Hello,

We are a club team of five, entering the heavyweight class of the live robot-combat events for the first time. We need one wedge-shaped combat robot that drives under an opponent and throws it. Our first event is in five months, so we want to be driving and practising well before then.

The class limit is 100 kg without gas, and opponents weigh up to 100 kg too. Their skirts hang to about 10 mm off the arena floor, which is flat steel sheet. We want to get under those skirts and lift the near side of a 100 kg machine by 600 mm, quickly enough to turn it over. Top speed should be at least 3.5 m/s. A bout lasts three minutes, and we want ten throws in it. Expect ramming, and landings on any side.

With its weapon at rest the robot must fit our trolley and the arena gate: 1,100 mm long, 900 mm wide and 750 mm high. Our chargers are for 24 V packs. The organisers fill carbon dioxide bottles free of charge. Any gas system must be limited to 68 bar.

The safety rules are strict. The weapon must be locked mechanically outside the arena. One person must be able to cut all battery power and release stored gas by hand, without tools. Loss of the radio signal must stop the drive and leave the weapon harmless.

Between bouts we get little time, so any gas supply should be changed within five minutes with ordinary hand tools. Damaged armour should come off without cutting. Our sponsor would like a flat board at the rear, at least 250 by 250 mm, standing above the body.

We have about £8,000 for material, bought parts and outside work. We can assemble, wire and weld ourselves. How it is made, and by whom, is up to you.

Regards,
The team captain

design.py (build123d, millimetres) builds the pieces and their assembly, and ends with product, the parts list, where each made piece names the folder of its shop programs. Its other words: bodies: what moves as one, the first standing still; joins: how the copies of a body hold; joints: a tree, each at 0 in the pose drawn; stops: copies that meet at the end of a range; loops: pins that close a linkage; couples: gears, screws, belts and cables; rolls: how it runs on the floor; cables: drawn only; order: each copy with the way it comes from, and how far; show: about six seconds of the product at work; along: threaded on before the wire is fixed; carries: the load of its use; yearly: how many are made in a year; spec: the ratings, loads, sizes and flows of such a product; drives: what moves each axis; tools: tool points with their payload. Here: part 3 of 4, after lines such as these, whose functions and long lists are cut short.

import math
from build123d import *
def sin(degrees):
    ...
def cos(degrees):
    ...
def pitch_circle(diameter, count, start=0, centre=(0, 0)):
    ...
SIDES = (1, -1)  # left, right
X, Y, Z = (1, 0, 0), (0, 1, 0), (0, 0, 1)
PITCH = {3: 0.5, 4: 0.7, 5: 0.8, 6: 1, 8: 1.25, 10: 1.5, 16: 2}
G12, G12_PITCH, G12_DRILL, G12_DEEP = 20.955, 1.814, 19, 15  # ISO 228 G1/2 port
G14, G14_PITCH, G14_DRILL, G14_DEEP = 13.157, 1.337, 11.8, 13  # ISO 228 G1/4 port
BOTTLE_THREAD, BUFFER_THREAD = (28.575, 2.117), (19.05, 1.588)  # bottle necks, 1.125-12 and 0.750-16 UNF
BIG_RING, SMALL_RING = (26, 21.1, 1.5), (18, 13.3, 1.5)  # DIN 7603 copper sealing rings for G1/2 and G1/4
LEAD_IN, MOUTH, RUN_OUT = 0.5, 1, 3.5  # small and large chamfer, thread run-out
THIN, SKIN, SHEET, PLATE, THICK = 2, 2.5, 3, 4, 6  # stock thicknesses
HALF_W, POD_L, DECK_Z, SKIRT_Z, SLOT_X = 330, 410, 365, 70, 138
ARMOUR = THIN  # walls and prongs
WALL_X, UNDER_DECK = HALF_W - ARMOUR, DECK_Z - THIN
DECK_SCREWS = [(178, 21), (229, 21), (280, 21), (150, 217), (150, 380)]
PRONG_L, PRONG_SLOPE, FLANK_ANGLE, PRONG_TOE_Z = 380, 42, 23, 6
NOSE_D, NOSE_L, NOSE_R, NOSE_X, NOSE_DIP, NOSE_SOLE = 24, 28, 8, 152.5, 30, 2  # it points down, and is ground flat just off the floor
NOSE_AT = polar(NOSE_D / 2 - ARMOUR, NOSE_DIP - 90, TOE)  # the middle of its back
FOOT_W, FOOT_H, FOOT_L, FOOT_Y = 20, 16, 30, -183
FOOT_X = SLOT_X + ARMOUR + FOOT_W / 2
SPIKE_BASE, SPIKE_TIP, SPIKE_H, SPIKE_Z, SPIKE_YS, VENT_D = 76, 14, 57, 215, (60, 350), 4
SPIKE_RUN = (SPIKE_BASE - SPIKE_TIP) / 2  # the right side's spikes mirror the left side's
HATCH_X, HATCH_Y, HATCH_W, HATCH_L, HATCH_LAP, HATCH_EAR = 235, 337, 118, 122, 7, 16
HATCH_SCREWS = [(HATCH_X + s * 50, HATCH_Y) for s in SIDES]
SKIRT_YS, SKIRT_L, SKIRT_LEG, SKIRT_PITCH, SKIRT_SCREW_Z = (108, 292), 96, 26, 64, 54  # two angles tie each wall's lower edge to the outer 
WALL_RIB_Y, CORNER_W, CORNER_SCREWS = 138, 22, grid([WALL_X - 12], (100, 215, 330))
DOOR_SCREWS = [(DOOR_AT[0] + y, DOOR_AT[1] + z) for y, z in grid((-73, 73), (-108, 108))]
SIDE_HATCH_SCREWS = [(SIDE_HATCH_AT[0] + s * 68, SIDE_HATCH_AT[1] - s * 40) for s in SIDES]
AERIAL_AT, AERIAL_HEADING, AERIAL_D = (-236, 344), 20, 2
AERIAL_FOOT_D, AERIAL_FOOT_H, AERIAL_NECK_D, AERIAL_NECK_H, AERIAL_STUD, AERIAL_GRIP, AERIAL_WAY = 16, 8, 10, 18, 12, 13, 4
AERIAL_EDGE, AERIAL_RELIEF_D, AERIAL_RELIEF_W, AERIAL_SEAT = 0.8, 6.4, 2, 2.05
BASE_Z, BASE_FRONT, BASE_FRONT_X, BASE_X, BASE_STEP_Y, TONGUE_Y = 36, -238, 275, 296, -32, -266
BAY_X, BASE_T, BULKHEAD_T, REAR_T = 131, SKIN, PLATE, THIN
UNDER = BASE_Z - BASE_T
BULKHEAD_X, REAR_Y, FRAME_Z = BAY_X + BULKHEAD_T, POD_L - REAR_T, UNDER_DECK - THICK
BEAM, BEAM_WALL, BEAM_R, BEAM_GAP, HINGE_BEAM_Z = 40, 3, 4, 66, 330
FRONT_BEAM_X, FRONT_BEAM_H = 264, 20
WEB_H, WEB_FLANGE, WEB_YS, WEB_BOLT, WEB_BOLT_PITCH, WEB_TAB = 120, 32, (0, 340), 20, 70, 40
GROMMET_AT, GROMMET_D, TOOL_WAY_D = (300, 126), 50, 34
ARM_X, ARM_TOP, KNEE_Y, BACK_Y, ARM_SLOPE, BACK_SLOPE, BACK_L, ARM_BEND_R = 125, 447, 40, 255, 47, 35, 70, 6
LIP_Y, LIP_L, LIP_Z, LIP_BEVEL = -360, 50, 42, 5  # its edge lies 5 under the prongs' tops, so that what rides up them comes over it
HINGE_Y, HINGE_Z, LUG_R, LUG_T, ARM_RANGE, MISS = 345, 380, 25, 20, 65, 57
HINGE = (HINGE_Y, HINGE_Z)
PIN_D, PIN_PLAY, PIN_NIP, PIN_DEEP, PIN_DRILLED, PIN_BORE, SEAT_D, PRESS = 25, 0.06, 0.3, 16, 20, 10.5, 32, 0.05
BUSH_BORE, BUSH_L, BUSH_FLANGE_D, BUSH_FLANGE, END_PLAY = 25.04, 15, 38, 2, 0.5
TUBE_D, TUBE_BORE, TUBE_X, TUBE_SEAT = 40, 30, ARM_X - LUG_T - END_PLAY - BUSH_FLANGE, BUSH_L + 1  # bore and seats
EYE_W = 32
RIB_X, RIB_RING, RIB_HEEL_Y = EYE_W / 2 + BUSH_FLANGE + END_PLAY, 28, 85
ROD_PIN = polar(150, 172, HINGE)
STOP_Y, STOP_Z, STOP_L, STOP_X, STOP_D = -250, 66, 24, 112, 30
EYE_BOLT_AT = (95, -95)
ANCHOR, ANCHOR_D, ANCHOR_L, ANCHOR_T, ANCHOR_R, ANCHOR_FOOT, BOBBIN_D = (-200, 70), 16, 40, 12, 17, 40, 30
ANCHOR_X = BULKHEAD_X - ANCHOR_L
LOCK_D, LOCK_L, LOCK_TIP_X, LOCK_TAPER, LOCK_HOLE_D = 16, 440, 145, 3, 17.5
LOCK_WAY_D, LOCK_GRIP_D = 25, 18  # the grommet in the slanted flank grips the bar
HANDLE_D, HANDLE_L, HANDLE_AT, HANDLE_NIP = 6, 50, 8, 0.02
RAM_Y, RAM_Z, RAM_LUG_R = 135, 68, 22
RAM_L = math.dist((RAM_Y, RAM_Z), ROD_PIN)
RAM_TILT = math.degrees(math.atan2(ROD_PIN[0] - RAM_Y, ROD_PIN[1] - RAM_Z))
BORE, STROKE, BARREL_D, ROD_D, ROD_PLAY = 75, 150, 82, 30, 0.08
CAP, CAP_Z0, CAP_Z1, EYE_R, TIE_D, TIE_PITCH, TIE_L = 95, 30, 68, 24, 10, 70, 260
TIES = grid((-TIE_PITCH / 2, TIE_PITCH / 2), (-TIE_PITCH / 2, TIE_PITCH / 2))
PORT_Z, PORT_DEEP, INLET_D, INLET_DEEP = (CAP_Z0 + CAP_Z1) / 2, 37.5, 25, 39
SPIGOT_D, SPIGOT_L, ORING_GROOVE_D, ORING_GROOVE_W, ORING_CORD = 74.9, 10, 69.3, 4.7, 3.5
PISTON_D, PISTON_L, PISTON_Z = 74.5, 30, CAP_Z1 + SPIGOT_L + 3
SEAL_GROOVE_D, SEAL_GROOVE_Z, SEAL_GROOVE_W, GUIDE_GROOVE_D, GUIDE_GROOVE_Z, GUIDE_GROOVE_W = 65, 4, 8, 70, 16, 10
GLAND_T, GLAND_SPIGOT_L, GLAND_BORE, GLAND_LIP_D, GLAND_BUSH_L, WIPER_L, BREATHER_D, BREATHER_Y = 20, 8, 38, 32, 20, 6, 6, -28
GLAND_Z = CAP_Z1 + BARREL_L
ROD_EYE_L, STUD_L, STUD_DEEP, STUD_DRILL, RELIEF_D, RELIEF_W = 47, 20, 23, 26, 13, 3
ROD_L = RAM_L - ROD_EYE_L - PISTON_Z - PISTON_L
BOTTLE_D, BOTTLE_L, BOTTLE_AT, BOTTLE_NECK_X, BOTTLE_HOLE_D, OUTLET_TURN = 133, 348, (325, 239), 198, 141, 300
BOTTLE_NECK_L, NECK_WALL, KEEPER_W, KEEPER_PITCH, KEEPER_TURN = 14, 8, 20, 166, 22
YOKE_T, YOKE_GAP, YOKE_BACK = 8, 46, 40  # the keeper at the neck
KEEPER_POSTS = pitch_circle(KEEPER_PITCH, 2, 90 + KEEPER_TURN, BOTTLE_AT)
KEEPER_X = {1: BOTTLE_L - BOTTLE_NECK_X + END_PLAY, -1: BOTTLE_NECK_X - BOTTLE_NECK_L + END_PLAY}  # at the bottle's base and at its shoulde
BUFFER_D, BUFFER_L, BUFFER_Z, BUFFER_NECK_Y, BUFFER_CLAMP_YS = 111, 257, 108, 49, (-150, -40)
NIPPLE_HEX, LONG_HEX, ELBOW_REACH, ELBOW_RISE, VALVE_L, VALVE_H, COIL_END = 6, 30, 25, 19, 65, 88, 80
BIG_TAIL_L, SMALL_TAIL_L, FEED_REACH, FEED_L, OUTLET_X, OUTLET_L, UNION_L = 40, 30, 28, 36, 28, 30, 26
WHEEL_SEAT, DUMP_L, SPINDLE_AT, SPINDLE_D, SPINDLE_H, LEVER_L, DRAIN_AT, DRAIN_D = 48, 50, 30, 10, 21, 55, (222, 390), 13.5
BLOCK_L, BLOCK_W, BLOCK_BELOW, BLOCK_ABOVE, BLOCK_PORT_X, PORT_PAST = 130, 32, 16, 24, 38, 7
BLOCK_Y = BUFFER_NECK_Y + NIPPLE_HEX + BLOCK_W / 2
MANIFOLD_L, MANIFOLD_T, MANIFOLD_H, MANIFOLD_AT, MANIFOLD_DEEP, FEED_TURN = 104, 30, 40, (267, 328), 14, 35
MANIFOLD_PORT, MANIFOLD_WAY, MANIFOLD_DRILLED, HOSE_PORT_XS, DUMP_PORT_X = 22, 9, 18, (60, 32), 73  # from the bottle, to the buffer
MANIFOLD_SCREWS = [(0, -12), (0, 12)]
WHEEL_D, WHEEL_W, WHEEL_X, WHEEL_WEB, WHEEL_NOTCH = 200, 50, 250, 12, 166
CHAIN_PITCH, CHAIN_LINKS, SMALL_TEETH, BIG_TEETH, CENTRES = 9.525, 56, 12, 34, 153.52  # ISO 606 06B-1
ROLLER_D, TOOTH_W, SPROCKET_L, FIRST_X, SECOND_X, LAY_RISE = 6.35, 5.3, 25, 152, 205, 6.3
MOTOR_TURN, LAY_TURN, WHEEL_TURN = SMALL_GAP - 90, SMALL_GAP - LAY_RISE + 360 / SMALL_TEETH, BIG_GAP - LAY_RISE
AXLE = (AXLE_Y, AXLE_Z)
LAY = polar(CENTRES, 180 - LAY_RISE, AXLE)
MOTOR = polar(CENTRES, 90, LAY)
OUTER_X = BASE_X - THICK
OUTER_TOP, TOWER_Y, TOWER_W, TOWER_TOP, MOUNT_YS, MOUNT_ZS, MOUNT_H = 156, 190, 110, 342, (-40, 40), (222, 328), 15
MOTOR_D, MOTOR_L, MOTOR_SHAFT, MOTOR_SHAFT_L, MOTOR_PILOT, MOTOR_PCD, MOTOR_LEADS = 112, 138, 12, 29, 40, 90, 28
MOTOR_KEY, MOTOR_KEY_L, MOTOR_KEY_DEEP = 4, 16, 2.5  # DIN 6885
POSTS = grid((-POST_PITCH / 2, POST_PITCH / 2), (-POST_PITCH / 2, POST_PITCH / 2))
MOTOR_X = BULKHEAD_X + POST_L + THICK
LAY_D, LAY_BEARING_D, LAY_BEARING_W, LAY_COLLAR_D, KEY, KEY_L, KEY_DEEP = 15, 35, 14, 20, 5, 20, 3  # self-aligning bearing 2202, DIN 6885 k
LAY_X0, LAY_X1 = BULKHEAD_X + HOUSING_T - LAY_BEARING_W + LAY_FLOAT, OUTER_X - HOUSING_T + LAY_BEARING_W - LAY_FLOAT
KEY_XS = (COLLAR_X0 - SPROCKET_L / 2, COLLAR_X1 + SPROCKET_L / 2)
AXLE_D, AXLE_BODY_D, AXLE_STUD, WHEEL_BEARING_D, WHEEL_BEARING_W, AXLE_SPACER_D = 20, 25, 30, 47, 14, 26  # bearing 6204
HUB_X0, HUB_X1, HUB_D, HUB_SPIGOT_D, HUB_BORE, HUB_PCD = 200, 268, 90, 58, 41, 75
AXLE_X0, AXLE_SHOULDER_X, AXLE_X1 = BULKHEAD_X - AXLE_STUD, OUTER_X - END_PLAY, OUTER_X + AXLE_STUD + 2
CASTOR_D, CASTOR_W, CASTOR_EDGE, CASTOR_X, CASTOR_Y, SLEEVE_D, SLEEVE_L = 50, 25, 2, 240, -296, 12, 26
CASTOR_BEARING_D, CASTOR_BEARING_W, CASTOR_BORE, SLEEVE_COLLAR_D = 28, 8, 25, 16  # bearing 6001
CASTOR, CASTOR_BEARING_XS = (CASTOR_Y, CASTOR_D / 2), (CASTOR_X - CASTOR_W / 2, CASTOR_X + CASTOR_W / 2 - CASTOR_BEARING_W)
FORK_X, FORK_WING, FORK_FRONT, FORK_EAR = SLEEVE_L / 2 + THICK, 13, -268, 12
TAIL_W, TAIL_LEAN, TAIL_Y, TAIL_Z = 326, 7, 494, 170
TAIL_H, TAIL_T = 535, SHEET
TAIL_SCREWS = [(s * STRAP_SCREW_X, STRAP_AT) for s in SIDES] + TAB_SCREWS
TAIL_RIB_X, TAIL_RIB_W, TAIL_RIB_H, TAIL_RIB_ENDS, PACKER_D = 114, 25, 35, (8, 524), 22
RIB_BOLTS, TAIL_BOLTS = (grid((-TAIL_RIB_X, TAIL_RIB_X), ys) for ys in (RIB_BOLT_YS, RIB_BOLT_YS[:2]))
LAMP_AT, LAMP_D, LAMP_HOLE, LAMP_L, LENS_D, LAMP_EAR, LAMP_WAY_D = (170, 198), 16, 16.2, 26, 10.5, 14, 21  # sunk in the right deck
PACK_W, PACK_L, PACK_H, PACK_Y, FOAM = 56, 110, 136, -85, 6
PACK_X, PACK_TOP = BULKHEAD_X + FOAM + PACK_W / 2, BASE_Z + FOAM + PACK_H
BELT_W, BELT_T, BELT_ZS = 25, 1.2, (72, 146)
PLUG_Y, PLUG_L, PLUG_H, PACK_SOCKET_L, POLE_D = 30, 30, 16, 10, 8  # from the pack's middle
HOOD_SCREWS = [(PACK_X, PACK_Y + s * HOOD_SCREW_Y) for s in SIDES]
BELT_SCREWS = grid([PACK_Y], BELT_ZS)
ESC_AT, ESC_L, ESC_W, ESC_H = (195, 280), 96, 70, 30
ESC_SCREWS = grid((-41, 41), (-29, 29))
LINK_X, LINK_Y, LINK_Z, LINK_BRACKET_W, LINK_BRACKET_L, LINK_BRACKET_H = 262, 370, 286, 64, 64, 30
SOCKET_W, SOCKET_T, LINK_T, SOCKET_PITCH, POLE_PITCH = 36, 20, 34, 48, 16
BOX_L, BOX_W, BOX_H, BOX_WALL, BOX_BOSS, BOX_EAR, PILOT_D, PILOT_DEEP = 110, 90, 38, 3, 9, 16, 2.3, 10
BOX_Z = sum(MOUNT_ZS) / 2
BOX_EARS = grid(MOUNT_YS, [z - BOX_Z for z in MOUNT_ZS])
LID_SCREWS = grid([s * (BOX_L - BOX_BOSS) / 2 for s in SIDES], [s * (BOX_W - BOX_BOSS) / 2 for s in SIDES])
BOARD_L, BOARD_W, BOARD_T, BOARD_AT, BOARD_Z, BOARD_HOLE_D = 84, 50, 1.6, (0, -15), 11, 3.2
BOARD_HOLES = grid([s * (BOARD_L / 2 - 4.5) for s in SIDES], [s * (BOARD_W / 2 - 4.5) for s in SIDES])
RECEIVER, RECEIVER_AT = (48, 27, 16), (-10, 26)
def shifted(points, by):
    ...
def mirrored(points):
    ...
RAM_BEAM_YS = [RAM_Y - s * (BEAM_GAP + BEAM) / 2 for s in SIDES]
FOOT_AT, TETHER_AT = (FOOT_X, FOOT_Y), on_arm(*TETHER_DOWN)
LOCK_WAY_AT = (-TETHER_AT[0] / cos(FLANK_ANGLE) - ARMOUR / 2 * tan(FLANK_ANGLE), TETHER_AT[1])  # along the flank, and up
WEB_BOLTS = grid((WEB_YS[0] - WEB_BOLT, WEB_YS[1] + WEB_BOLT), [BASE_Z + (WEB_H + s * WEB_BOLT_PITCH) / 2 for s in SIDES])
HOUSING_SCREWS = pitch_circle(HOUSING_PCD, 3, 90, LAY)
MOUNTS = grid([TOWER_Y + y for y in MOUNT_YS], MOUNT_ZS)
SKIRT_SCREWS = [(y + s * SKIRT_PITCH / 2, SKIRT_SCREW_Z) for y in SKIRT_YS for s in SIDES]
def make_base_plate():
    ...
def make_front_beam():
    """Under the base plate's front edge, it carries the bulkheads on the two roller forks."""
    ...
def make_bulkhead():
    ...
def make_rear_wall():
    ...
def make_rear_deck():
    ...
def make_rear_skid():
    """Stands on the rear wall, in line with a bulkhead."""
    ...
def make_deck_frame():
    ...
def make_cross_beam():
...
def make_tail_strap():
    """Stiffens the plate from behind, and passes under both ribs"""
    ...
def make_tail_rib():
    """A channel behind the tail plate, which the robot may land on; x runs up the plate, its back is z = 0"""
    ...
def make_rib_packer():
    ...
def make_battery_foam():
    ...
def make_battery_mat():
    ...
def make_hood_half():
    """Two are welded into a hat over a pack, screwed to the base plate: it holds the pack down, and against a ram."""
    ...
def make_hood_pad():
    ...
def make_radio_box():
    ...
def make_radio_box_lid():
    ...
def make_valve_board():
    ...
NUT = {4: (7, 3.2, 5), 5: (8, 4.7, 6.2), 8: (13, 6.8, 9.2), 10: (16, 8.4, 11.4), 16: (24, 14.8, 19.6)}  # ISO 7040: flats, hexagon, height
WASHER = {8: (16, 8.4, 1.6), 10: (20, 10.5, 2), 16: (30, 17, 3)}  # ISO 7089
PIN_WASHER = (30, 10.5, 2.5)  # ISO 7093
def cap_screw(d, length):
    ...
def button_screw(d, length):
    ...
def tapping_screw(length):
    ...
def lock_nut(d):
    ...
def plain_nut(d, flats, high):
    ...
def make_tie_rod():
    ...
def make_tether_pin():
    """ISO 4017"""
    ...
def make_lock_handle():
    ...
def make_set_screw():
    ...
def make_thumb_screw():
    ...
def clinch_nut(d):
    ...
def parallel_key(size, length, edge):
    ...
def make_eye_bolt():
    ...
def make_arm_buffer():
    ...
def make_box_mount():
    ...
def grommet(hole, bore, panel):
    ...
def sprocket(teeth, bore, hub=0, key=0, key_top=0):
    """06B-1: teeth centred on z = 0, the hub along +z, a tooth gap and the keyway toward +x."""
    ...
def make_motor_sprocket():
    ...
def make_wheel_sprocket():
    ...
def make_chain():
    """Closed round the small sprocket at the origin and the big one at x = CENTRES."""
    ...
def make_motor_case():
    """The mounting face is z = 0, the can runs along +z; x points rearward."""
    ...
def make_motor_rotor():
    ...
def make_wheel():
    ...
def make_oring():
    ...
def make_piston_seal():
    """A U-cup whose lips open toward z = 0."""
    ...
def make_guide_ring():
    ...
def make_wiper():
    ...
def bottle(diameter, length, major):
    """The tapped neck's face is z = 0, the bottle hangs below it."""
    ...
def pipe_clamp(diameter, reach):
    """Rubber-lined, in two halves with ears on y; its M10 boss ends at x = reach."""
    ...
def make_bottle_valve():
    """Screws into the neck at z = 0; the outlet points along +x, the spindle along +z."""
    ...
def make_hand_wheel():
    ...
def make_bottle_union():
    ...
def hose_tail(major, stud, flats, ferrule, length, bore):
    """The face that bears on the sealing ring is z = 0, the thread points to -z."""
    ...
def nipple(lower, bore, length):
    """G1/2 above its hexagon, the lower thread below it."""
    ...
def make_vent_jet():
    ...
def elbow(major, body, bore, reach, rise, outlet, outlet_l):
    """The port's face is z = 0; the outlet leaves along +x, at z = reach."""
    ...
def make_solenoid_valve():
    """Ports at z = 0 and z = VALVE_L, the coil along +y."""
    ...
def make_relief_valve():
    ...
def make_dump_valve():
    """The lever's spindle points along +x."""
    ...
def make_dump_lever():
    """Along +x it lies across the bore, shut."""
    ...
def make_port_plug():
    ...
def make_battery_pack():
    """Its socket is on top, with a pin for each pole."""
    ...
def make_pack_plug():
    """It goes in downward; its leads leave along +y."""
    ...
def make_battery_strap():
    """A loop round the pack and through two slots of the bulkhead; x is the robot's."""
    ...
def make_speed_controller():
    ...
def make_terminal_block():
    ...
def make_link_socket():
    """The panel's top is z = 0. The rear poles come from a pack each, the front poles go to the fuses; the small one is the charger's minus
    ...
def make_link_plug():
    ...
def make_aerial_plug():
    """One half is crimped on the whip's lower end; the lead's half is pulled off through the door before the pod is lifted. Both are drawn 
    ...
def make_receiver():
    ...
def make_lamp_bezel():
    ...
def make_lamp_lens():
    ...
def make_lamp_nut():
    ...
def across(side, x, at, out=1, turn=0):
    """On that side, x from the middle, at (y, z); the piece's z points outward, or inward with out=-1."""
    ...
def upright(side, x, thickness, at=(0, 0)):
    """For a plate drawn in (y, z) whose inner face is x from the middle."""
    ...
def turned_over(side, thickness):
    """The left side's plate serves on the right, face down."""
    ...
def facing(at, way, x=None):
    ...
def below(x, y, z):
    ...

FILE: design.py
def spike(side, y):
    on_door = side < 0 and y == SPIKE_YS[1]
    return across(side, HALF_W + ARMOUR * on_door, (y, SPIKE_Z))


def flank(side):
    plane = Plane((side * WALL_X, 0, 0), x_dir=(-side * sin(FLANK_ANGLE), -cos(FLANK_ANGLE), 0), z_dir=(-cos(FLANK_ANGLE), side * sin(FLANK_ANGLE), 0))
    return Location(plane.offset(-ARMOUR * (side > 0)))


def firing_valve(side):
    return RAM * Pos(side * (CAP / 2 + ELBOW_REACH), 0, PORT_Z + ELBOW_RISE)


SLOPE = Location((0, 0, UNDER_DECK), (PRONG_SLOPE, 0, 0))
FACET = Location((0, -SPIKE_BASE / 2, 0), (math.degrees(math.atan2(SPIKE_H, SPIKE_RUN)), 0, 0))
RAM = Location((0, RAM_Y, RAM_Z), (-RAM_TILT, 0, 0))
VENT = RAM * facing((0, CAP / 2 + LONG_HEX + VALVE_L, PORT_Z), (0, -1, 0), Z)
TAIL = Location((0, TAIL_Y, TAIL_Z), (90 - TAIL_LEAN, 0, 0))
RIB_BACK = -TAIL_T - PLATE
LAMP = Location((-LAMP_AT[0], LAMP_AT[1], UNDER_DECK))
LOCK = across(1, LOCK_TIP_X, TETHER_AT)
SADDLES = [Location((0, BUFFER_NECK_Y - BOTTLE_NECK_L + THIN, BASE_Z)), Location((0, BUFFER_NECK_Y - BUFFER_L - THIN, BASE_Z), 180)]
BLOCK = Location((0, BLOCK_Y, BUFFER_Z))
NECK = across(-1, BOTTLE_NECK_X, BOTTLE_AT, turn=OUTLET_TURN)
UNION = NECK * facing((OUTLET_L, 0, OUTLET_X), (1, 0, 0), (0, 1, 0))
MANIFOLD = Location((BULKHEAD_X, *MANIFOLD_AT))
DUMP = MANIFOLD * facing((DUMP_PORT_X, MANIFOLD_T / 2, 0), Y, Z)
LEVER = DUMP * facing((SPINDLE_H, 0, SPINDLE_AT), X, Y)
SPOUT, DRAIN = DUMP * Location((0, 0, DUMP_L), 180), Location((*DRAIN_AT, BASE_Z))
BIG_PORTS = [*[firing_valve(s) * Pos(0, 0, VALVE_L) for s in SIDES], *[BLOCK * Pos(s * BLOCK_PORT_X, 0, BLOCK_ABOVE) for s in SIDES]]
SMALL_PORTS = [BLOCK * facing((-BLOCK_L / 2, 0, 0), (-1, 0, 0)), MANIFOLD * facing((MANIFOLD_L, 0, 0), X, Z),
               *[MANIFOLD * below(x, 0, -MANIFOLD_H / 2) for x in HOSE_PORT_XS], BLOCK * across(1, BLOCK_L / 2, (0, 0), turn=FEED_TURN)]
FIRING_TAILS = [port * Pos(0, 0, BIG_RING[2]) for port in BIG_PORTS]
BLANK, RELIEF, INLET, TO_BUFFER, FEED_ELBOW = (port * Pos(0, 0, SMALL_RING[2]) for port in SMALL_PORTS)
PLUGS = {s: Location((s * PACK_X, PACK_Y + PLUG_Y, PACK_TOP + PACK_SOCKET_L)) for s in SIDES}
BOX = across(-1, OUTER_X - MOUNT_H, (TOWER_Y, BOX_Z), -1)
LINK = Location((LINK_X, LINK_Y, LINK_Z))
FUSE, BUS = (across(1, OUTER_X, (TOWER_Y, z), -1) for z in MOUNT_ZS[::-1])
PIN_ENDS = [across(s, x, at) for x, at in ((ARM_X, HINGE), (RIB_X + THICK, (RAM_Y, RAM_Z)), (RIB_X + THICK, ROD_PIN)) for s in SIDES]
HUB_BOLTS = pitch_circle(HUB_PCD, 4, WHEEL_TURN, AXLE)

if __name__ == "__main__":
    bulkhead, deck_frame, cross_beam, hinge_lug, ram_lug = make_bulkhead(), make_deck_frame(), make_cross_beam(), make_hinge_lug(), make_ram_lug()
    drive_web, motor_post, prong_top, skirt_angle = make_drive_web(), make_motor_post(), make_prong_top(), make_skirt_angle()
    inner_wall, nose, foot, facet, spike_cap = make_prong_inner_wall(), make_prong_nose(), make_prong_foot(), make_spike_facet(), make_spike_cap()
    rib, bush, ram_pin = make_arm_rib(), make_pivot_bush(), make_ram_pin()
    outer_plate, motor_plate, housing, layshaft, axle, hub = make_outer_plate(), make_motor_plate(), make_bearing_housing(), make_layshaft(), make_axle(), make_wheel_hub()
    fork_plate, fork_leg, roller, wheel, chain = make_fork_plate(), make_fork_leg(), make_roller(), make_wheel(), make_chain()
    motor_case, motor_rotor, motor_sprocket, wheel_sprocket = make_motor_case(), make_motor_rotor(), make_motor_sprocket(), make_wheel_sprocket()
    big_sprocket, small_sprocket = sprocket(BIG_TEETH, LAY_D + 0.02, 45, KEY, 9.8), sprocket(SMALL_TEETH, LAY_D + 0.02, 25, KEY, 9.8)
    valve, controller, tie_rod = make_solenoid_valve(), make_speed_controller(), make_tie_rod()
    big_tail, valve_elbow, feed_elbow = hose_tail(G12, 14, 27, 23, BIG_TAIL_L, 11), elbow(G12, 27, 13, ELBOW_REACH, ELBOW_RISE, G12, 12), elbow(G14, 19, 7, FEED_REACH, 12, 15, FEED_L - 12)
    m4_nut, m5_nut, m8_nut, m10_nut, m16_nut = (lock_nut(d) for d in NUT)
    m4x8, m4x20, m6x12, m6x16, m8x16, m8x20, m8x70, m10x70 = (cap_screw(*size) for size in ((4, 8), (4, 20), (6, 12), (6, 16), (8, 16), (8, 20), (8, 70), (10, 70)))
    b4x8, b4x12, b5x16, b6x10, b6x16 = (button_screw(*size) for size in ((4, 8), (4, 12), (5, 16), (6, 10), (6, 16)))
    b8x16, b8x20, b8x25, b8x50, b10x16 = (button_screw(*size) for size in ((8, 16), (8, 20), (8, 25), (8, 50), (10, 16)))
    tapper, mount, thumb_screw, m5_clinch, m6_clinch = tapping_screw(9.5), make_box_mount(), make_thumb_screw(), clinch_nut(5), clinch_nut(6)
    small_tail = hose_tail(G14, 12, 19, 15, SMALL_TAIL_L, 6)

    assembly = Compound(children=[
        Pos(0, 0, UNDER) * make_base_plate(),  # Base plate-1
        Pos(0, BASE_FRONT + BEAM / 2, UNDER - FRONT_BEAM_H / 2) * make_front_beam(),  # Front beam-1
        *[upright(s, BAY_X, BULKHEAD_T) * bulkhead for s in SIDES],  # Bulkhead
        Location((0, POD_L, 0), (90, 0, 0)) * make_rear_wall(),  # Rear wall-1
        Pos(0, POD_L, UNDER_DECK) * make_rear_deck(),  # Rear deck-1
        *[upright(s, BULKHEAD_X - THICK, THICK) * make_rear_skid() for s in SIDES],  # Rear skid
        *[Pos(0, 0, FRAME_Z) * turned_over(s, THICK) * deck_frame for s in SIDES],  # Deck frame
        *[Pos(0, y, BASE_Z + BEAM / 2) * cross_beam for y in RAM_BEAM_YS],  # Cross beam
        Pos(0, REAR_Y - BEAM / 2, HINGE_BEAM_Z) * cross_beam,  # Cross beam-3
        *[upright(s, ARM_X - LUG_T, LUG_T) * hinge_lug for s in SIDES],  # Hinge lug
        *[upright(s, RIB_X, THICK, (RAM_Y, RAM_Z)) * ram_lug for s in SIDES],  # Ram lug
        *[upright(s, ANCHOR_X, ANCHOR_T, ANCHOR) * make_tether_lug() for s in SIDES],  # Tether lug
        *[across(s, ANCHOR_X, ANCHOR, -1) * make_tether_pin() for s in SIDES],  # Tether pin
        *[across(s, ANCHOR_X + ANCHOR_T + END_PLAY, ANCHOR) * make_tether_bobbin() for s in SIDES],  # Tether bobbin
        *[Location((s * BULKHEAD_X, y, BASE_Z + WEB_H / 2), (180 * (y == WEB_YS[0]), 180 * (s < 0), 0)) * drive_web for s in SIDES for y in WEB_YS],  # Drive web
        *[across(s, BULKHEAD_X, p) * motor_post for s in SIDES for p in shifted(POSTS, MOTOR)],  # Motor post
        Pos(LINK_X, REAR_Y, LINK_Z) * make_link_bracket(),  # Link bracket-1
        TAIL * make_tail_bracket(),  # Tail bracket-1

        Pos(0, 0, UNDER_DECK) * make_left_deck(),  # Left deck-1
        Pos(0, 0, UNDER_DECK) * make_right_deck(),  # Right deck-1
        upright(1, WALL_X, ARMOUR) * make_side_wall(),  # Side wall-1
        upright(-1, WALL_X, ARMOUR) * make_right_side_wall(),  # Right side wall-1
        upright(-1, HALF_W, ARMOUR) * make_bottle_door(),  # Bottle door-1
        *[Location((s * BASE_X, y, SKIRT_Z + THIN), 180 * (s < 0)) * skirt_angle for s in SIDES for y in SKIRT_YS],  # Skirt angle
        *[across(s, BASE_X + THIN, p) * b6x16 for s in SIDES for p in SKIRT_SCREWS],  # Skirt screw
        *[across(s, OUTER_X, p, -1) * m6_clinch for s in SIDES for p in SKIRT_SCREWS],  # Skirt nut
        *[Location((0, WALL_RIB_Y + THIN, 0), (90, 0, 0)) * turned_over(s, THIN) * make_wall_rib() for s in SIDES],  # Wall rib
        *[Location((0, REAR_Y, 0), (90, 0, 0)) * turned_over(s, THIN) * make_corner_strip() for s in SIDES],  # Corner strip
        *[facing((x, POD_L, z), Y) * b6x10 for x, z in mirrored(CORNER_SCREWS)],  # Corner screw
        *[facing((x, REAR_Y - THIN, z), (0, -1, 0)) * m6_clinch for x, z in mirrored(CORNER_SCREWS)],  # Corner nut
        *[SLOPE * turned_over(s, ARMOUR) * prong_top for s in SIDES],  # Prong top
        flank(1) * make_prong_flank(),  # Prong flank-1
        flank(-1) * make_right_prong_flank(),  # Right prong flank-1
        *[upright(s, SLOT_X, ARMOUR) * inner_wall for s in SIDES],  # Prong inner wall

        *[Location((s * NOSE_X, *NOSE_AT), (90 + NOSE_DIP, 0, 0)) * nose for s in SIDES],  # Prong nose
        *[upright(s, SLOT_X + ARMOUR, THICK) * make_prong_strut() for s in SIDES],  # Prong strut
        *[Pos(s * FOOT_X, FOOT_Y, BASE_Z) * foot for s in SIDES],  # Prong foot
        SLOPE * Pos(0, 0, ARMOUR) * make_prong_patch(),  # Prong patch-1
        *[spike(s, y) * Rot(0, 0, a) * FACET * facet for s in SIDES for y in SPIKE_YS for a in range(0, 360, 90)],  # Spike facet
        *[spike(s, y) * Pos(0, 0, SPIKE_H) * spike_cap for s in SIDES for y in SPIKE_YS],  # Spike cap
        *[Pos(s * x, y, DECK_Z) * b6x10 for s in SIDES for x, y in DECK_SCREWS],  # Deck screw
        *[below(x, y, UNDER) * b8x16 for x, y in mirrored([FOOT_AT])],  # Foot screw
        Pos(HATCH_X, HATCH_Y, DECK_Z) * make_hatch(),  # Hatch-1
        upright(1, HALF_W, ARMOUR) * make_side_hatch(),  # Side hatch-1
        *[below(x, y, UNDER_DECK) * m5_clinch for x, y in HATCH_SCREWS],  # Clinch nut
        *[across(-1, WALL_X, p, -1) * m5_clinch for p in DOOR_SCREWS],  # Clinch nut
        *[across(1, WALL_X, p, -1) * m5_clinch for p in SIDE_HATCH_SCREWS],  # Clinch nut
        *[Pos(x, y, DECK_Z + THIN) * thumb_screw for x, y in HATCH_SCREWS],  # Thumb screw
        *[across(-1, HALF_W + ARMOUR, p) * thumb_screw for p in DOOR_SCREWS],  # Thumb screw
        *[across(1, HALF_W + ARMOUR, p) * thumb_screw for p in SIDE_HATCH_SCREWS],  # Thumb screw
        Pos(*AERIAL_AT, DECK_Z) * make_aerial_foot(),  # Aerial foot-1
        below(*AERIAL_AT, UNDER_DECK) * plain_nut(8, 13, 4),  # Aerial nut-1
        Location((*AERIAL_AT, DECK_Z - AERIAL_STUD - 4), 90 - AERIAL_HEADING) * make_aerial(),  # Aerial-1
        Pos(*AERIAL_AT, DECK_Z - AERIAL_STUD) * make_aerial_plug(),  # Aerial plug-1

        Location() * make_arm_skin(),  # Arm skin-1
        upright(1, ARM_X - SKIN, SKIN) * make_arm_cheek(),  # Arm cheek-1
        upright(-1, ARM_X - SKIN, SKIN) * make_right_arm_cheek(),  # Right arm cheek-1
        *[upright(s, RIB_X, THICK) * rib for s in SIDES],  # Arm rib
        Pos(0, LIP_Y, LIP_Z - THICK) * make_arm_lip(),  # Arm lip-1
        Pos(0, STOP_Y, STOP_Z) * make_stop_bar(),  # Stop bar-1
        across(1, -ARM_X, TETHER_AT) * make_tether_tube(),  # Tether tube-1
        across(1, 0, HINGE) * make_hinge_tube(),  # Hinge tube-1
        *[across(s, x, at) * bush for x, at in ((TUBE_X, HINGE), (EYE_W / 2, (RAM_Y, RAM_Z)), (EYE_W / 2, ROD_PIN)) for s in SIDES],  # Pivot bush
        across(1, 0, HINGE) * make_hinge_pin(),  # Hinge pin-1
        *[across(1, 0, at) * ram_pin for at in ((RAM_Y, RAM_Z), ROD_PIN)],  # Ram pin
        *[place * ring(*PIN_WASHER) for place in PIN_ENDS],  # Pin washer
        *[place * Pos(0, 0, PIN_WASHER[2]) * b10x16 for place in PIN_ENDS[:2]],  # Pin screw
        *[place * Pos(0, 0, PIN_WASHER[2]) * m10x70 for place in PIN_ENDS[3::2]],  # Pin bolt
        *[place * Pos(0, 0, PIN_WASHER[2]) * m10_nut for place in PIN_ENDS[2::2]],  # Pin nut
        *[Pos(s * STOP_X, STOP_Y, BASE_Z) * make_arm_buffer() for s in SIDES],  # Arm buffer
        *[Location((x, y, BASE_Z), 90) * make_eye_bolt() for x, y in mirrored([EYE_BOLT_AT])],  # Eye bolt
        *[below(x, y, UNDER) * m8_nut for x, y in mirrored([(STOP_X, STOP_Y), EYE_BOLT_AT])],  # Floor nut
        LOCK * make_lock_bar(),  # Lock bar-1
        flank(-1) * Pos(*LOCK_WAY_AT) * grommet(LOCK_WAY_D, LOCK_GRIP_D, ARMOUR),  # Lock grommet-1
        LOCK * facing((0, -HANDLE_L / 2, HANDLE_AT - LOCK_L), Y) * make_lock_handle(),  # Lock handle-1

        RAM * make_base_cap(),  # Base cap-1
        RAM * Pos(0, 0, CAP_Z1 + SPIGOT_L / 2) * make_oring(),  # Cap O-ring-1
        RAM * Pos(0, 0, CAP_Z1) * make_barrel(),  # Barrel-1
        RAM * Pos(0, 0, PISTON_Z) * make_piston(),  # Piston-1
        RAM * Pos(0, 0, PISTON_Z + SEAL_GROOVE_Z + 1) * make_piston_seal(),  # Piston seal-1
        RAM * Pos(0, 0, PISTON_Z + GUIDE_GROOVE_Z + 0.15) * make_guide_ring(),  # Guide ring-1
        RAM * Pos(0, 0, PISTON_Z + PISTON_L + ROD_L / 2) * make_piston_rod(),  # Piston rod-1
        RAM * Pos(0, 0, GLAND_Z) * make_gland_cap(),  # Gland cap-1
        RAM * Pos(0, 0, GLAND_Z + GLAND_T - WIPER_L - GLAND_BUSH_L) * ring(GLAND_BORE + PRESS, ROD_D, GLAND_BUSH_L),  # Gland bush-1
        RAM * Pos(0, 0, GLAND_Z + GLAND_T - WIPER_L) * make_wiper(),  # Rod wiper-1
        RAM * Pos(0, 0, RAM_L) * make_rod_eye(),  # Rod eye-1
        *[RAM * Pos(x, y, CAP_Z0 + 14 + TIE_L) * tie_rod for x, y in TIES],  # Tie rod
        *[RAM * Pos(x, y, GLAND_Z + GLAND_T) * ring(*WASHER[TIE_D]) for x, y in TIES],  # Tie washer
        *[RAM * Location((x, y, GLAND_Z + GLAND_T + WASHER[TIE_D][2]), 90) * m10_nut for x, y in TIES],  # Tie nut
        *[RAM * facing((s * CAP / 2, 0, PORT_Z), (s, 0, 0), (0, 0, 1)) * valve_elbow for s in SIDES],  # Valve elbow
        *[firing_valve(s) * valve for s in SIDES],  # Firing valve
        *[firing_valve(s) * Pos(0, 0, VALVE_L - G12_DEEP) * make_firing_jet() for s in SIDES],  # Firing jet
        RAM * facing((0, CAP / 2, PORT_Z), (0, 1, 0), (1, 0, 0)) * nipple(G12, 13, LONG_HEX),  # Nipple-1
        VENT * valve,  # Vent valve-1
        VENT * below(0, 0, 0) * make_vent_jet(),  # Vent jet-1
        *[port * ring(*BIG_RING) for port in BIG_PORTS],  # Big sealing ring
        *[place * big_tail for place in FIRING_TAILS],  # Firing hose tail

        facing((0, BUFFER_NECK_Y, BUFFER_Z), (0, 1, 0)) * bottle(BUFFER_D, BUFFER_L, BUFFER_THREAD[0]),  # Buffer-1
        *[facing((0, y, BUFFER_Z), (0, 1, 0), (0, 0, -1)) * pipe_clamp(BUFFER_D, BUFFER_Z - BASE_Z) for y in BUFFER_CLAMP_YS],  # Buffer clamp
        *[below(0, y, UNDER) * b10x16 for y in BUFFER_CLAMP_YS],  # Clamp screw
        *[place * make_buffer_stop() for place in SADDLES],  # Buffer stop
        *[place * facing((0, 0, BUFFER_Z - BASE_Z), (0, -1, 0), X) * make_buffer_pad() for place in SADDLES],  # Buffer pad
        facing((0, BUFFER_NECK_Y, BUFFER_Z), (0, 1, 0), (1, 0, 0)) * nipple(BUFFER_THREAD[0], 12, NIPPLE_HEX),  # Buffer adaptor-1
        BLOCK * make_buffer_block(),  # Buffer block-1
        *[port * ring(*SMALL_RING) for port in SMALL_PORTS],  # Small sealing ring
        BLANK * make_port_plug(),  # Port plug-1
        NECK * bottle(BOTTLE_D, BOTTLE_L, BOTTLE_THREAD[0]),  # Gas bottle-1
        NECK * make_bottle_valve(),  # Bottle valve-1
        NECK * Pos(0, 0, WHEEL_SEAT) * make_hand_wheel(),  # Hand wheel-1
        UNION * make_bottle_union(),  # Bottle union-1
        *[across(s, BAY_X, BOTTLE_AT) * grommet(BOTTLE_HOLE_D, BOTTLE_D, BULKHEAD_T) for s in SIDES],  # Bottle liner
        across(1, KEEPER_X[1], BOTTLE_AT, turn=KEEPER_TURN) * make_bottle_keeper(),  # Bottle keeper-1
        across(-1, KEEPER_X[-1], BOTTLE_AT, turn=KEEPER_TURN) * make_neck_keeper(),  # Neck keeper-1
        *[across(-1, BULKHEAD_X, p) * make_long_keeper_post() for p in KEEPER_POSTS],  # Long keeper post
        *[across(1, BULKHEAD_X, p) * make_short_keeper_post() for p in KEEPER_POSTS],  # Short keeper post
        *[across(s, KEEPER_X[s] + t, p) * m6x16 for s, t in zip(SIDES, (THICK, YOKE_T)) for p in KEEPER_POSTS],  # Keeper screw
        MANIFOLD * make_manifold(),  # Manifold-1
        *[across(1, BAY_X, p, -1) * m6x16 for p in shifted(MANIFOLD_SCREWS, MANIFOLD_AT)],  # Manifold screw
        RELIEF * make_relief_valve(),  # Relief valve-1
        DUMP * make_dump_valve(),  # Dump valve-1
        LEVER * make_dump_lever(),  # Dump lever-1
        SPOUT * feed_elbow,  # Dump elbow-1
        DRAIN * small_tail,  # Dump hose tail-1
        below(*DRAIN_AT, UNDER) * plain_nut(G14, 19, 6),  # Dump nut-1
        INLET * small_tail,  # Inlet hose tail-1
        TO_BUFFER * small_tail,  # Outlet hose tail-1
        FEED_ELBOW * feed_elbow,  # Feed elbow-1

        *[upright(s, OUTER_X, THICK) * outer_plate for s in SIDES],  # Outer plate
        *[across(s, BASE_X, p) * m8x20 for s in SIDES for p in WEB_BOLTS],  # Web bolt
        *[across(s, OUTER_X - SHEET, p, -1, 90) * m8_nut for s in SIDES for p in WEB_BOLTS],  # Web nut
        *[across(s, x, LAY, out, 90) * housing for s in SIDES for x, out in ((BULKHEAD_X, 1), (OUTER_X, -1))],  # Bearing housing
        *[across(s, x, p, out) * m6x12 for s in SIDES for x, out in ((BAY_X, -1), (BASE_X, 1)) for p in HOUSING_SCREWS],  # Housing screw
        *[across(s, x, LAY) * ring(LAY_BEARING_D, 22, LAY_BEARING_W) for s in SIDES for x in (LAY_X0, LAY_X1 - LAY_BEARING_W)],  # Layshaft bearing outer ring
        *[across(s, x, LAY) * ring(21.4, LAY_D, LAY_BEARING_W) for s in SIDES for x in (LAY_X0, LAY_X1 - LAY_BEARING_W)],  # Layshaft bearing inner ring
        *[across(s, 0, LAY, turn=LAY_TURN) * layshaft for s in SIDES],  # Layshaft
        *[across(s, x, LAY, turn=LAY_TURN) * facing((LAY_D / 2 - KEY_DEEP, 0, 0), X, Z) * parallel_key(KEY, KEY_L, 0.3) for s in SIDES for x in KEY_XS],  # Layshaft key
        *[across(s, FIRST_X, LAY, 1, LAY_TURN) * big_sprocket for s in SIDES],  # Layshaft big sprocket
        *[across(s, SECOND_X, LAY, -1, LAY_TURN) * small_sprocket for s in SIDES],  # Layshaft small sprocket
        *[across(s, LAY_X0 + LAY_BEARING_W, LAY) * make_short_spacer() for s in SIDES],  # Short spacer
        *[across(s, SECOND_X + TOOTH_W / 2, LAY) * make_long_spacer() for s in SIDES],  # Long spacer
        *[across(s, 0, AXLE) * axle for s in SIDES],  # Axle
        *[across(s, x, AXLE, out) * ring(*WASHER[16]) for s in SIDES for x, out in ((BAY_X, -1), (BASE_X, 1))],  # Axle washer
        *[across(s, x + out * WASHER[16][2], AXLE, out) * m16_nut for s in SIDES for x, out in ((BAY_X, -1), (BASE_X, 1))],  # Axle nut
        *[across(s, 0, AXLE, turn=WHEEL_TURN) * hub for s in SIDES],  # Wheel hub
        *[across(s, x, AXLE) * ring(WHEEL_BEARING_D, 29.2, WHEEL_BEARING_W) for s in SIDES for x in (HUB_X0, HUB_X1 - WHEEL_BEARING_W)],  # Wheel bearing outer ring
        *[across(s, x, AXLE) * ring(28.6, AXLE_D, WHEEL_BEARING_W) for s in SIDES for x in (HUB_X0, HUB_X1 - WHEEL_BEARING_W)],  # Wheel bearing inner ring
        *[across(s, HUB_X0 + WHEEL_BEARING_W, AXLE) * make_hub_spacer() for s in SIDES],  # Hub spacer
        *[across(s, HUB_X1, AXLE) * make_axle_spacer() for s in SIDES],  # Axle spacer
        *[across(s, WHEEL_X, AXLE, turn=WHEEL_TURN) * wheel for s in SIDES],  # Wheel
        *[across(s, SECOND_X, AXLE, turn=WHEEL_TURN) * wheel_sprocket for s in SIDES],  # Wheel sprocket
        *[across(s, SECOND_X - TOOTH_W / 2, p, -1) * m8x70 for s in SIDES for p in HUB_BOLTS],  # Hub bolt
        *[across(s, WHEEL_X + WHEEL_WEB / 2, p) * ring(*WASHER[8]) for s in SIDES for p in HUB_BOLTS],  # Hub washer
        *[across(s, WHEEL_X + WHEEL_WEB / 2 + WASHER[8][2], p, turn=WHEEL_TURN + 90 * k + 90) * m8_nut for s in SIDES for k, p in enumerate(HUB_BOLTS)],  # Hub nut
        *[upright(s, MOTOR_X - THICK, THICK, MOTOR) * motor_plate for s in SIDES],  # Motor plate
        *[across(s, MOTOR_X, p) * ring(*WASHER[8]) for s in SIDES for p in shifted(POSTS, MOTOR)],  # Post washer
        *[across(s, MOTOR_X + WASHER[8][2], p) * m8x20 for s in SIDES for p in shifted(POSTS, MOTOR)],  # Post screw
        *[across(s, MOTOR_X, MOTOR) * motor_case for s in SIDES],  # Motor case
        *[across(s, MOTOR_X, MOTOR, turn=MOTOR_TURN) * motor_rotor for s in SIDES],  # Motor rotor
        *[across(s, MOTOR_X - THICK, p, -1) * m8x16 for s in SIDES for p in pitch_circle(MOTOR_PCD, 4, 45, MOTOR)],  # Motor screw
        *[across(s, MOTOR_X - MOTOR_SHAFT_L / 2, MOTOR, turn=MOTOR_TURN) * facing((MOTOR_SHAFT / 2 - MOTOR_KEY_DEEP, 0, 0), X, Z) * parallel_key(MOTOR_KEY, MOTOR_KEY_L, 0.2) for s in SIDES],  # Motor key
        *[across(s, FIRST_X, MOTOR, turn=MOTOR_TURN) * motor_sprocket for s in SIDES],  # Motor sprocket
        *[across(s, FIRST_X, MOTOR, turn=MOTOR_TURN) * facing((0, MOTOR_SHAFT / 2 + 5, SPROCKET_L / 2), (0, 1, 0)) * make_set_screw() for s in SIDES],  # Set screw
        *[across(s, x, at, s, turn) * chain for s in SIDES for x, at, turn in ((FIRST_X, MOTOR, -90), (SECOND_X, LAY, -LAY_RISE))],  # Chain

        *[Pos(s * CASTOR_X, 0, UNDER) * turned_over(s, BASE_T) * fork_plate for s in SIDES],  # Fork plate
        *[Pos(s * CASTOR_X, 0, 0) * upright(t, SLEEVE_L / 2, THICK) * fork_leg for s in SIDES for t in SIDES],  # Fork leg
        *[across(s, CASTOR_X, CASTOR) * make_roller_sleeve() for s in SIDES],  # Roller sleeve
        *[across(s, x, CASTOR) * ring(CASTOR_BEARING_D, 17.7, CASTOR_BEARING_W) for s in SIDES for x in CASTOR_BEARING_XS],  # Roller bearing outer ring
        *[across(s, x, CASTOR) * ring(17.1, SLEEVE_D, CASTOR_BEARING_W) for s in SIDES for x in CASTOR_BEARING_XS],  # Roller bearing inner ring
        *[across(s, CASTOR_X, CASTOR) * roller for s in SIDES],  # Roller
        *[across(s, CASTOR_X + FORK_X, CASTOR) * b8x50 for s in SIDES],  # Roller bolt
        *[across(s, CASTOR_X - FORK_X, CASTOR, -1) * m8_nut for s in SIDES],  # Roller nut

        TAIL * Pos(0, 0, -TAIL_T) * make_tail_plate(),  # Tail plate-1
        TAIL * Pos(0, 0, RIB_BACK) * make_tail_strap(),  # Tail strap-1
        *[TAIL * facing((s * TAIL_RIB_X, 0, RIB_BACK), (0, 0, -1), Y) * make_tail_rib() for s in SIDES],  # Tail rib
        *[TAIL * Pos(x, y, RIB_BACK) * make_rib_packer() for x, y in RIB_BOLTS],  # Rib packer
        *[TAIL * Pos(x, y, 0) * b8x20 for x, y in RIB_BOLTS[2::3]],  # Rib bolt
        *[TAIL * Location((x, y, RIB_BACK - SHEET), (180, 0, 90)) * m8_nut for x, y in RIB_BOLTS[2::3]],  # Rib nut
        *[TAIL * Pos(x, y, 0) * b5x16 for x, y in TAIL_SCREWS],  # Tail screw
        *[TAIL * below(x, y, RIB_BACK) * m5_nut for x, y in TAIL_SCREWS],  # Tail nut
        *[TAIL * below(x, y, RIB_BACK - SHEET) * b8x25 for x, y in TAIL_BOLTS],  # Tail bolt
        *[TAIL * Pos(x, y, SHEET) * m8_nut for x, y in TAIL_BOLTS],  # Tail bolt nut

        *[Pos(s * PACK_X, PACK_Y, BASE_Z) * make_battery_mat() for s in SIDES],  # Battery mat
        *[upright(s, BULKHEAD_X, FOAM, (PACK_Y, BASE_Z + FOAM + PACK_H / 2)) * make_battery_foam() for s in SIDES],  # Battery foam
        *[Pos(s * PACK_X, PACK_Y, BASE_Z + FOAM) * make_battery_pack() for s in SIDES],  # Battery pack
        *[PLUGS[s] * make_pack_plug() for s in SIDES],  # Pack plug
        *[Location((s * PACK_X, PACK_Y, BASE_Z), turn) * make_hood_half() for s in SIDES for turn in (0, 180)],  # Hood half
        *[Pos(s * PACK_X, PACK_Y, PACK_TOP) * make_hood_pad() for s in SIDES],  # Hood pad
        *[Pos(x, y, BASE_Z + THIN) * b6x10 for x, y in mirrored(HOOD_SCREWS)],  # Hood screw
        *[below(x, y, UNDER) * m6_clinch for x, y in mirrored(HOOD_SCREWS)],  # Hood nut
        *[Location((0, PACK_Y, z), 180 * (s < 0)) * make_battery_strap() for s in SIDES for z in BELT_ZS],  # Battery strap
        *[across(s, BAY_X - BELT_T, p, -1) * button_screw(4, 5) for s in SIDES for p in BELT_SCREWS],  # Strap screw
        *[across(s, BULKHEAD_X, ESC_AT) * controller for s in SIDES],  # Speed controller
        *[across(s, BULKHEAD_X + 4, p) * m4x8 for s in SIDES for p in shifted(ESC_SCREWS, ESC_AT)],  # Controller screw
        *[across(s, BAY_X, GROMMET_AT) * grommet(GROMMET_D, GROMMET_D - 6, BULKHEAD_T) for s in SIDES],  # Bulkhead grommet
        LAMP * make_lamp_bezel(),  # Power lamp-1
        LAMP * make_lamp_lens(),  # Lamp lens-1
        LAMP * Pos(0, 0, THIN - THICK) * make_lamp_nut(),  # Lamp nut-1
        FUSE * make_terminal_block(),  # Fuse holder-1
        BUS * make_terminal_block(),  # Bus bar-1
        *[across(1, OUTER_X - 6, p, -1) * m4x20 for p in MOUNTS],  # Terminal screw
        *[across(s, BASE_X, p) * m4_nut for s in SIDES for p in MOUNTS],  # Tower nut
        LINK * make_link_socket(),  # Link socket-1
        LINK * make_link_plug(),  # Power link-1
        *[LINK * Pos(s * SOCKET_PITCH / 2, 0, 3) * b4x12 for s in SIDES],  # Socket screw
        *[LINK * Location((s * SOCKET_PITCH / 2, 0, -SHEET), (180, 0, 90)) * m4_nut for s in SIDES],  # Socket nut
        *[across(-1, OUTER_X, p, -1) * mount for p in MOUNTS],  # Box mount
        BOX * make_radio_box(),  # Radio box-1
        *[BOX * Pos(x, y, BOX_WALL) * b4x8 for x, y in BOX_EARS],  # Box screw
        BOX * Pos(*BOARD_AT, BOARD_Z) * make_valve_board(),  # Valve board-1
        *[BOX * Pos(x, y, BOARD_Z + BOARD_T) * tapper for x, y in shifted(BOARD_HOLES, BOARD_AT)],  # Board screw
        BOX * Pos(*RECEIVER_AT, BOX_WALL) * make_receiver(),  # Receiver-1
        BOX * Pos(0, 0, BOX_H) * make_radio_box_lid(),  # Radio box lid-1
        *[BOX * Pos(x, y, BOX_H + THIN) * tapper for x, y in LID_SCREWS],  # Lid screw
    ])


# ---- The product's description
def made(material, finish, *names, **more):
    return {name: {"folder": name.lower().replace(" ", "_"), "material": material, "finish": finish, **more} for name in names}


def standard(designation, *names, **more):
    return {name: {"bought": designation, **more} for name in names}


def unit(what, material, finish, grams, *threads, **more):
    return {"bought": what, "material": material, "finish": finish, "grams": grams, **({"threads": list(threads)} if threads else {}), **more}


def thread(male, size, start, end):
    """size: a metric coarse diameter, or (diameter, pitch); start and end: points, or heights on z."""
    d, pitch = size if isinstance(size, tuple) else (size, PITCH[size])
    start, end = (p if isinstance(p, tuple) else (0, 0, p) for p in (start, end))
    return {"male": male, "d": d, "pitch": pitch, "from": list(start), "to": list(end)}


def n(name, *numbers):
    return [f"{name}-{k}" for k in numbers]


def all_of(name, count):
    return n(name, *range(1, count + 1))


def of_side(side, name, count=1):
    """The copies on one side: the left side's come first."""
    return n(name, *range(1 + count * (side < 0), 1 + count * (1 + (side < 0))))


def put(copies, way=None, travel=40, **more):
    return {"put": [copies] if isinstance(copies, str) else copies, **({"from": list(way), "travel": travel} if way else {}), **more}


def group(name, *steps):
    return {"group": name, "steps": list(steps)}


def pairs(how, first, others):
    return [[first, other, how] for other in others]


def back(way):
    return tuple(-v for v in way)


def way_of(place, local=(0, 0, 1)):
    return tuple(round(v, 5) for v in (place * Location(local)).position - place.position)


HALF_INCH, QUARTER_INCH = (G12, G12_PITCH), (G14, G14_PITCH)
RAM_AXIS, RAM_REAR, TAIL_FRONT, SLOPE_OUT = way_of(RAM), way_of(RAM, Y), way_of(TAIL), way_of(SLOPE)
HAND = {1: "left", -1: "right"}
MOTOR_NAME = "brushed DC motor 24 V 750 W, 3200 rpm, 40 A, with brush capacitors"
VALVE_PORTS = thread(False, HALF_INCH, 0, G12_DEEP), thread(False, HALF_INCH, VALVE_L, VALVE_L - G12_DEEP)
LAMP_NAME = "panel indicator lamp 16 mm, LED, 24 V DC, red"
BOTTLE_NAME = "aluminium CO2 bottle 2 kg, 133 x 348, 124 bar, with hand-wheel valve, anti-siphon tube and 190 bar burst disc, BS 341 No. 8 outlet"
DUMP_NAME = "ball valve R1/4 male x G1/4 female with lever, 200 bar"
LAY_BEARING_NAME = "self-aligning ball bearing 2202-2RS, 15 x 35 x 14"
SMALL_TAIL = unit("swivel hose tail G1/4 male with crimped ferrule, DN6, 225 bar", "steel", "zinc steel", 42, thread(True, QUARTER_INCH, 0, -12))

PIECES = {
    **made("structural steel S355", "steel", "Base plate", "Front beam", "Bulkhead", "Rear wall", "Rear deck", "Deck frame", "Cross beam", "Hinge lug", "Ram lug", "Rear skid", "Drive web", "Buffer stop",
           "Left deck", "Right deck", "Hatch", "Side wall", "Prong top", "Prong flank", "Prong inner wall", "Prong nose", "Prong foot", "Prong patch", "Spike facet", "Spike cap",
           "Right side wall", "Right prong flank", "Bottle door", "Side hatch", "Skirt angle", "Wall rib", "Corner strip", "Prong strut",
           "Arm skin", "Arm cheek", "Right arm cheek", "Arm rib", "Stop bar", "Tether tube", "Hinge tube", "Barrel"),
    **made("structural steel S355", "steel", "Tether lug", threads=[thread(False, ANCHOR_D, 0, ANCHOR_T)]),
    **made("mild steel S235", "steel", "Motor post", "Long keeper post", "Short keeper post", "Link bracket", "Tail bracket", "Short spacer", "Long spacer", "Hub spacer", "Axle spacer", "Roller sleeve"),
    **made("structural steel S355", "red paint", "Fork plate", "Fork leg"),
    **made("wear steel 450 HB", "steel", "Arm lip"),
    **made("alloy steel 42CrMo4", "steel", "Hinge pin", "Ram pin", "Layshaft"),
    **made("alloy steel 42CrMo4", "steel", "Axle", threads=[thread(True, 16, AXLE_X0, BULKHEAD_X - RUN_OUT), thread(True, 16, AXLE_X1, AXLE_SHOULDER_X + RUN_OUT)]),

    **made("steel C45", "chrome", "Piston rod", threads=[thread(True, 16, s * (ROD_L / 2 + STUD_L), s * (ROD_L / 2 + RELIEF_W)) for s in SIDES]),
    **made("phosphor bronze", "bronze", "Pivot bush"),
    **made("aluminium 7075-T6", "aluminium", "Gland cap", "Lock bar"),
    **made("aluminium 7075-T6", "aluminium", "Base cap", threads=[thread(False, TIE_D, (x, y, CAP_Z1), (x, y, CAP_Z0)) for x, y in TIES]),
    **made("aluminium 7075-T6", "aluminium", "Piston", threads=[thread(False, 16, PISTON_L, PISTON_L - STUD_DEEP)]),
    **made("aluminium 7075-T6", "aluminium", "Rod eye", threads=[thread(False, 16, -ROD_EYE_L, STUD_DEEP - ROD_EYE_L)]),
    **made("aluminium 6061-T6", "aluminium", "Buffer block", "Manifold", "Outer plate", "Motor plate", "Bearing housing", "Wheel hub", "Tail strap", "Tail rib", "Rib packer", "Bottle keeper", "Neck keeper",
           "Tether bobbin", "Firing jet"),
    **made("aluminium 6061-T6", "#4a321c paint", "Tail plate"),
    **made("aluminium 5052-H32", "aluminium", "Hood half"),
    **made("phenolic laminate", "#b89868 plastic", "Aerial foot", threads=[thread(True, 8, -AERIAL_STUD, -AERIAL_RELIEF_W)]),
    **made("phenolic laminate", "#a5602a plastic", "Roller"),
    **made("stainless steel 304", "stainless steel", "Aerial"),
    **made("foam", "black foam", "Battery foam", "Battery mat", "Hood pad"),
    **made("rubber", "black rubber", "Buffer pad"),
    **made("PETG", "grey plastic", "Radio box"),
    **made("PC", "clear", "Radio box lid"),
    **made("FR4", "green", "Valve board"),

    # Lock nuts hold the through bolts; every screw in a tapped hole but the neck keeper's, the tie rods and both ends of the piston rod go in with thread locker
    **standard("ISO4762 M4x8", "Controller screw"), **standard("ISO4762 M4x20", "Terminal screw"), **standard("ISO4762 M6x12", "Housing screw"),
    **standard("ISO4762 M6x16", "Keeper screw", "Manifold screw"), **standard("ISO4762 M10x70", "Pin bolt"), **standard(f"ISO4017 M{ANCHOR_D}x{ANCHOR_L}", "Tether pin"),
    **standard("ISO4762 M8x16", "Motor screw"), **standard("ISO4762 M8x20", "Web bolt", "Post screw"), **standard("ISO4762 M8x70", "Hub bolt"),
    **standard("ISO7380 M4x5", "Strap screw"), **standard("ISO7380 M4x8", "Box screw"), **standard("ISO7380 M4x12", "Socket screw"), **standard("ISO7380 M5x16", "Tail screw", finish="zinc steel"),
    **standard("ISO7380 M6x10", "Deck screw", "Corner screw", "Hood screw", finish="zinc steel"), **standard("ISO7380 M6x16", "Skirt screw", finish="zinc steel"), **standard("ISO7380 M8x50", "Roller bolt"),
    **standard("ISO7380 M8x16", "Foot screw"), **standard("ISO7380 M8x20", "Rib bolt"), **standard("ISO7380 M8x25", "Tail bolt"), **standard("ISO7380 M10x16", "Clamp screw", "Pin screw"), **standard("ISO4026 M5x5", "Set screw"),
    **standard("TAPPING 2.9x9.5", "Board screw", "Lid screw"), **standard(f"ROD M{TIE_D}x{TIE_L}", "Tie rod"), **standard(f"ISO2338 {HANDLE_D}x{HANDLE_L}", "Lock handle"),
    **standard("CLINCH M5", "Clinch nut"), **standard("CLINCH M6", "Skirt nut", "Corner nut", "Hood nut"),
    **standard("ISO10511 M4", "Tower nut", "Socket nut"), **standard("ISO7040 M5", "Tail nut"), **standard("ISO7040 M8", "Floor nut", "Web nut", "Hub nut", "Roller nut", "Tail bolt nut", "Rib nut"),
    **standard("ISO7040 M10", "Tie nut", "Pin nut"), **standard("ISO7040 M16", "Axle nut"), **standard("ISO4035 M8", "Aerial nut"),
    **standard("ISO7089 M8", "Post washer", "Hub washer"), **standard("ISO7089 M10", "Tie washer"), **standard("ISO7089 M16", "Axle washer"), **standard("ORING 69x3.5", "Cap O-ring"),
    **standard("BEARING 6001", "Roller bearing outer ring", "Roller bearing inner ring"), **standard("BEARING 6204", "Wheel bearing outer ring", "Wheel bearing inner ring"),

    "Thumb screw": unit("knurled thumb screw M5 x 8, flat head 14", "steel", "zinc steel", 6, thread(True, 5, 0, -8)),
    "Pin washer": unit("large plain washer for M10, 30 x 2.5, hardened", "steel", "blackened steel", 12),
    "Layshaft key": unit("parallel key DIN6885 A 5 x 5 x 20, steel C45", "steel C45", "bright steel", 3.7),
    "Motor key": unit("parallel key DIN6885 A 4 x 4 x 16, steel C45", "steel C45", "bright steel", 1.9),
    "Eye bolt": unit("eye bolt DIN580 M8, 140 kg, steel C15E, zinc-plated", "forged steel C15E", "zinc steel", 47, thread(True, 8, -13, 0)),
    "Arm buffer": unit("rubber stop buffer 30 x 30 with an M8 stud", "rubber", "black rubber", 42, thread(True, 8, -14, 0)),
    "Box mount": unit("rubber buffer mount 15 x 15 M4, stud and tapped hole", "rubber", "black rubber", 8, thread(True, 4, -12, 0), thread(False, 4, MOUNT_H, MOUNT_H - 6)),
    "Bulkhead grommet": unit("rubber grommet for a 50 mm hole, 4 mm panel", "rubber", "black rubber", 8),
    "Lock grommet": unit("rubber grommet for a 25 mm hole, 2 mm panel", "rubber", "black rubber", 2),
    "Bottle liner": unit("rubber U-section edging for a 4 mm panel, 4 thick at its back, 430 long", "rubber", "black rubber", 20),

    "Motor case": unit(MOTOR_NAME, "steel", "black paint", 2400, *[thread(False, 8, (x, y, 0), (x, y, 13)) for x, y in pitch_circle(MOTOR_PCD, 4, 45)]),
    "Motor rotor": unit(MOTOR_NAME, "steel", "steel", 1300),
    "Layshaft bearing outer ring": unit(LAY_BEARING_NAME, "bearing steel 100Cr6", "bright steel", 40),
    "Layshaft bearing inner ring": unit(LAY_BEARING_NAME, "bearing steel 100Cr6", "bright steel", 18),
    "Motor sprocket": unit("sprocket 06B-1, 12 teeth, bore 12, keyway 4", "steel C45", "steel", 90, thread(False, 5, (0, 12.5, SPROCKET_L / 2), (0, MOTOR_SHAFT / 2, SPROCKET_L / 2))),
    "Layshaft big sprocket": unit("sprocket 06B-1, 34 teeth, bore 15, keyway 5", "steel C45", "steel", 540),
    "Layshaft small sprocket": unit("sprocket 06B-1, 12 teeth, bore 15, keyway 5", "steel C45", "steel", 78),
    "Wheel sprocket": unit("plate sprocket 06B-1, 34 teeth, bore 58, four holes on 75", "steel C45", "steel", 212),
    "Chain": unit("roller chain 06B-1, simplex, 56 pitches", "steel", "grey steel", 218),
    "Wheel": unit("solid rubber wheel 200 x 50 on a nylon centre, bore 58, four holes on 75, 205 kg", "rubber tread on nylon", "black rubber", 1250),

    "Piston seal": unit("piston seal 75 x 65 x 7, polyurethane U-cup, for CO2 to -40 C", "polyurethane rubber", "blue rubber", 8),
    "Guide ring": unit("split piston guide ring 75 x 70 x 9.7, PTFE-bronze", "PTFE", "brown plastic", 16),
    "Gland bush": unit("sintered bronze bush 30 x 38 x 20", "sintered bronze", "bronze", 56),
    "Rod wiper": unit("rod wiper 30 x 38 x 6, polyurethane in a steel case", "polyurethane rubber", "blue rubber", 7),
    # Hose ends, plug and relief valve seat on copper rings; the ends swivel, so a ready-crimped hose goes in with a spanner.
    # What must point one way (valve and dump elbows, nipple, adaptor, dump valve) has a taper thread with anaerobic sealant
    "Firing valve": unit("2/2 solenoid valve G1/2, 70 bar CO2, 24 V 10 W, normally closed", "brass", "brass", 660, *VALVE_PORTS),
    "Vent valve": unit("2/2 solenoid valve G1/2, 70 bar CO2, 24 V 10 W, normally open", "brass", "brass", 660, *VALVE_PORTS),
    "Vent jet": unit("orifice plug G1/2 with a 4 mm jet", "brass", "brass", 58, thread(True, HALF_INCH, 0, -12)),
    "Valve elbow": unit("male elbow R1/2 x R1/2, steel, 200 bar", "steel", "zinc steel", 150, thread(True, HALF_INCH, 0, -11), thread(True, HALF_INCH, (ELBOW_RISE, 0, ELBOW_REACH), (ELBOW_RISE + 12, 0, ELBOW_REACH))),
    "Nipple": unit("long hexagon nipple R1/2 x R1/2, steel, 200 bar", "steel", "zinc steel", 155, thread(True, HALF_INCH, 0, -12), thread(True, HALF_INCH, LONG_HEX, LONG_HEX + 12)),
    "Buffer adaptor": unit("bottle adaptor 0.750-16 UNF with its O-ring x R1/2, steel, 200 bar", "steel", "zinc steel", 60,
                           thread(True, BUFFER_THREAD, 0, -12), thread(True, HALF_INCH, NIPPLE_HEX, NIPPLE_HEX + 12)),
    "Firing hose tail": unit("swivel hose tail G1/2 male with crimped ferrule, DN12, 160 bar", "steel", "zinc steel", 95, thread(True, HALF_INCH, 0, -14)),
    "Inlet hose tail": SMALL_TAIL, "Outlet hose tail": SMALL_TAIL, "Dump hose tail": SMALL_TAIL,
    "Dump nut": unit("back nut G1/4, 19 across flats", "steel", "zinc steel", 8, thread(False, QUARTER_INCH, 0, 6)),
    "Feed elbow": unit("swivel elbow hose tail G1/4 male with crimped ferrule, DN6, 225 bar", "steel", "zinc steel", 75, thread(True, QUARTER_INCH, 0, -11)),
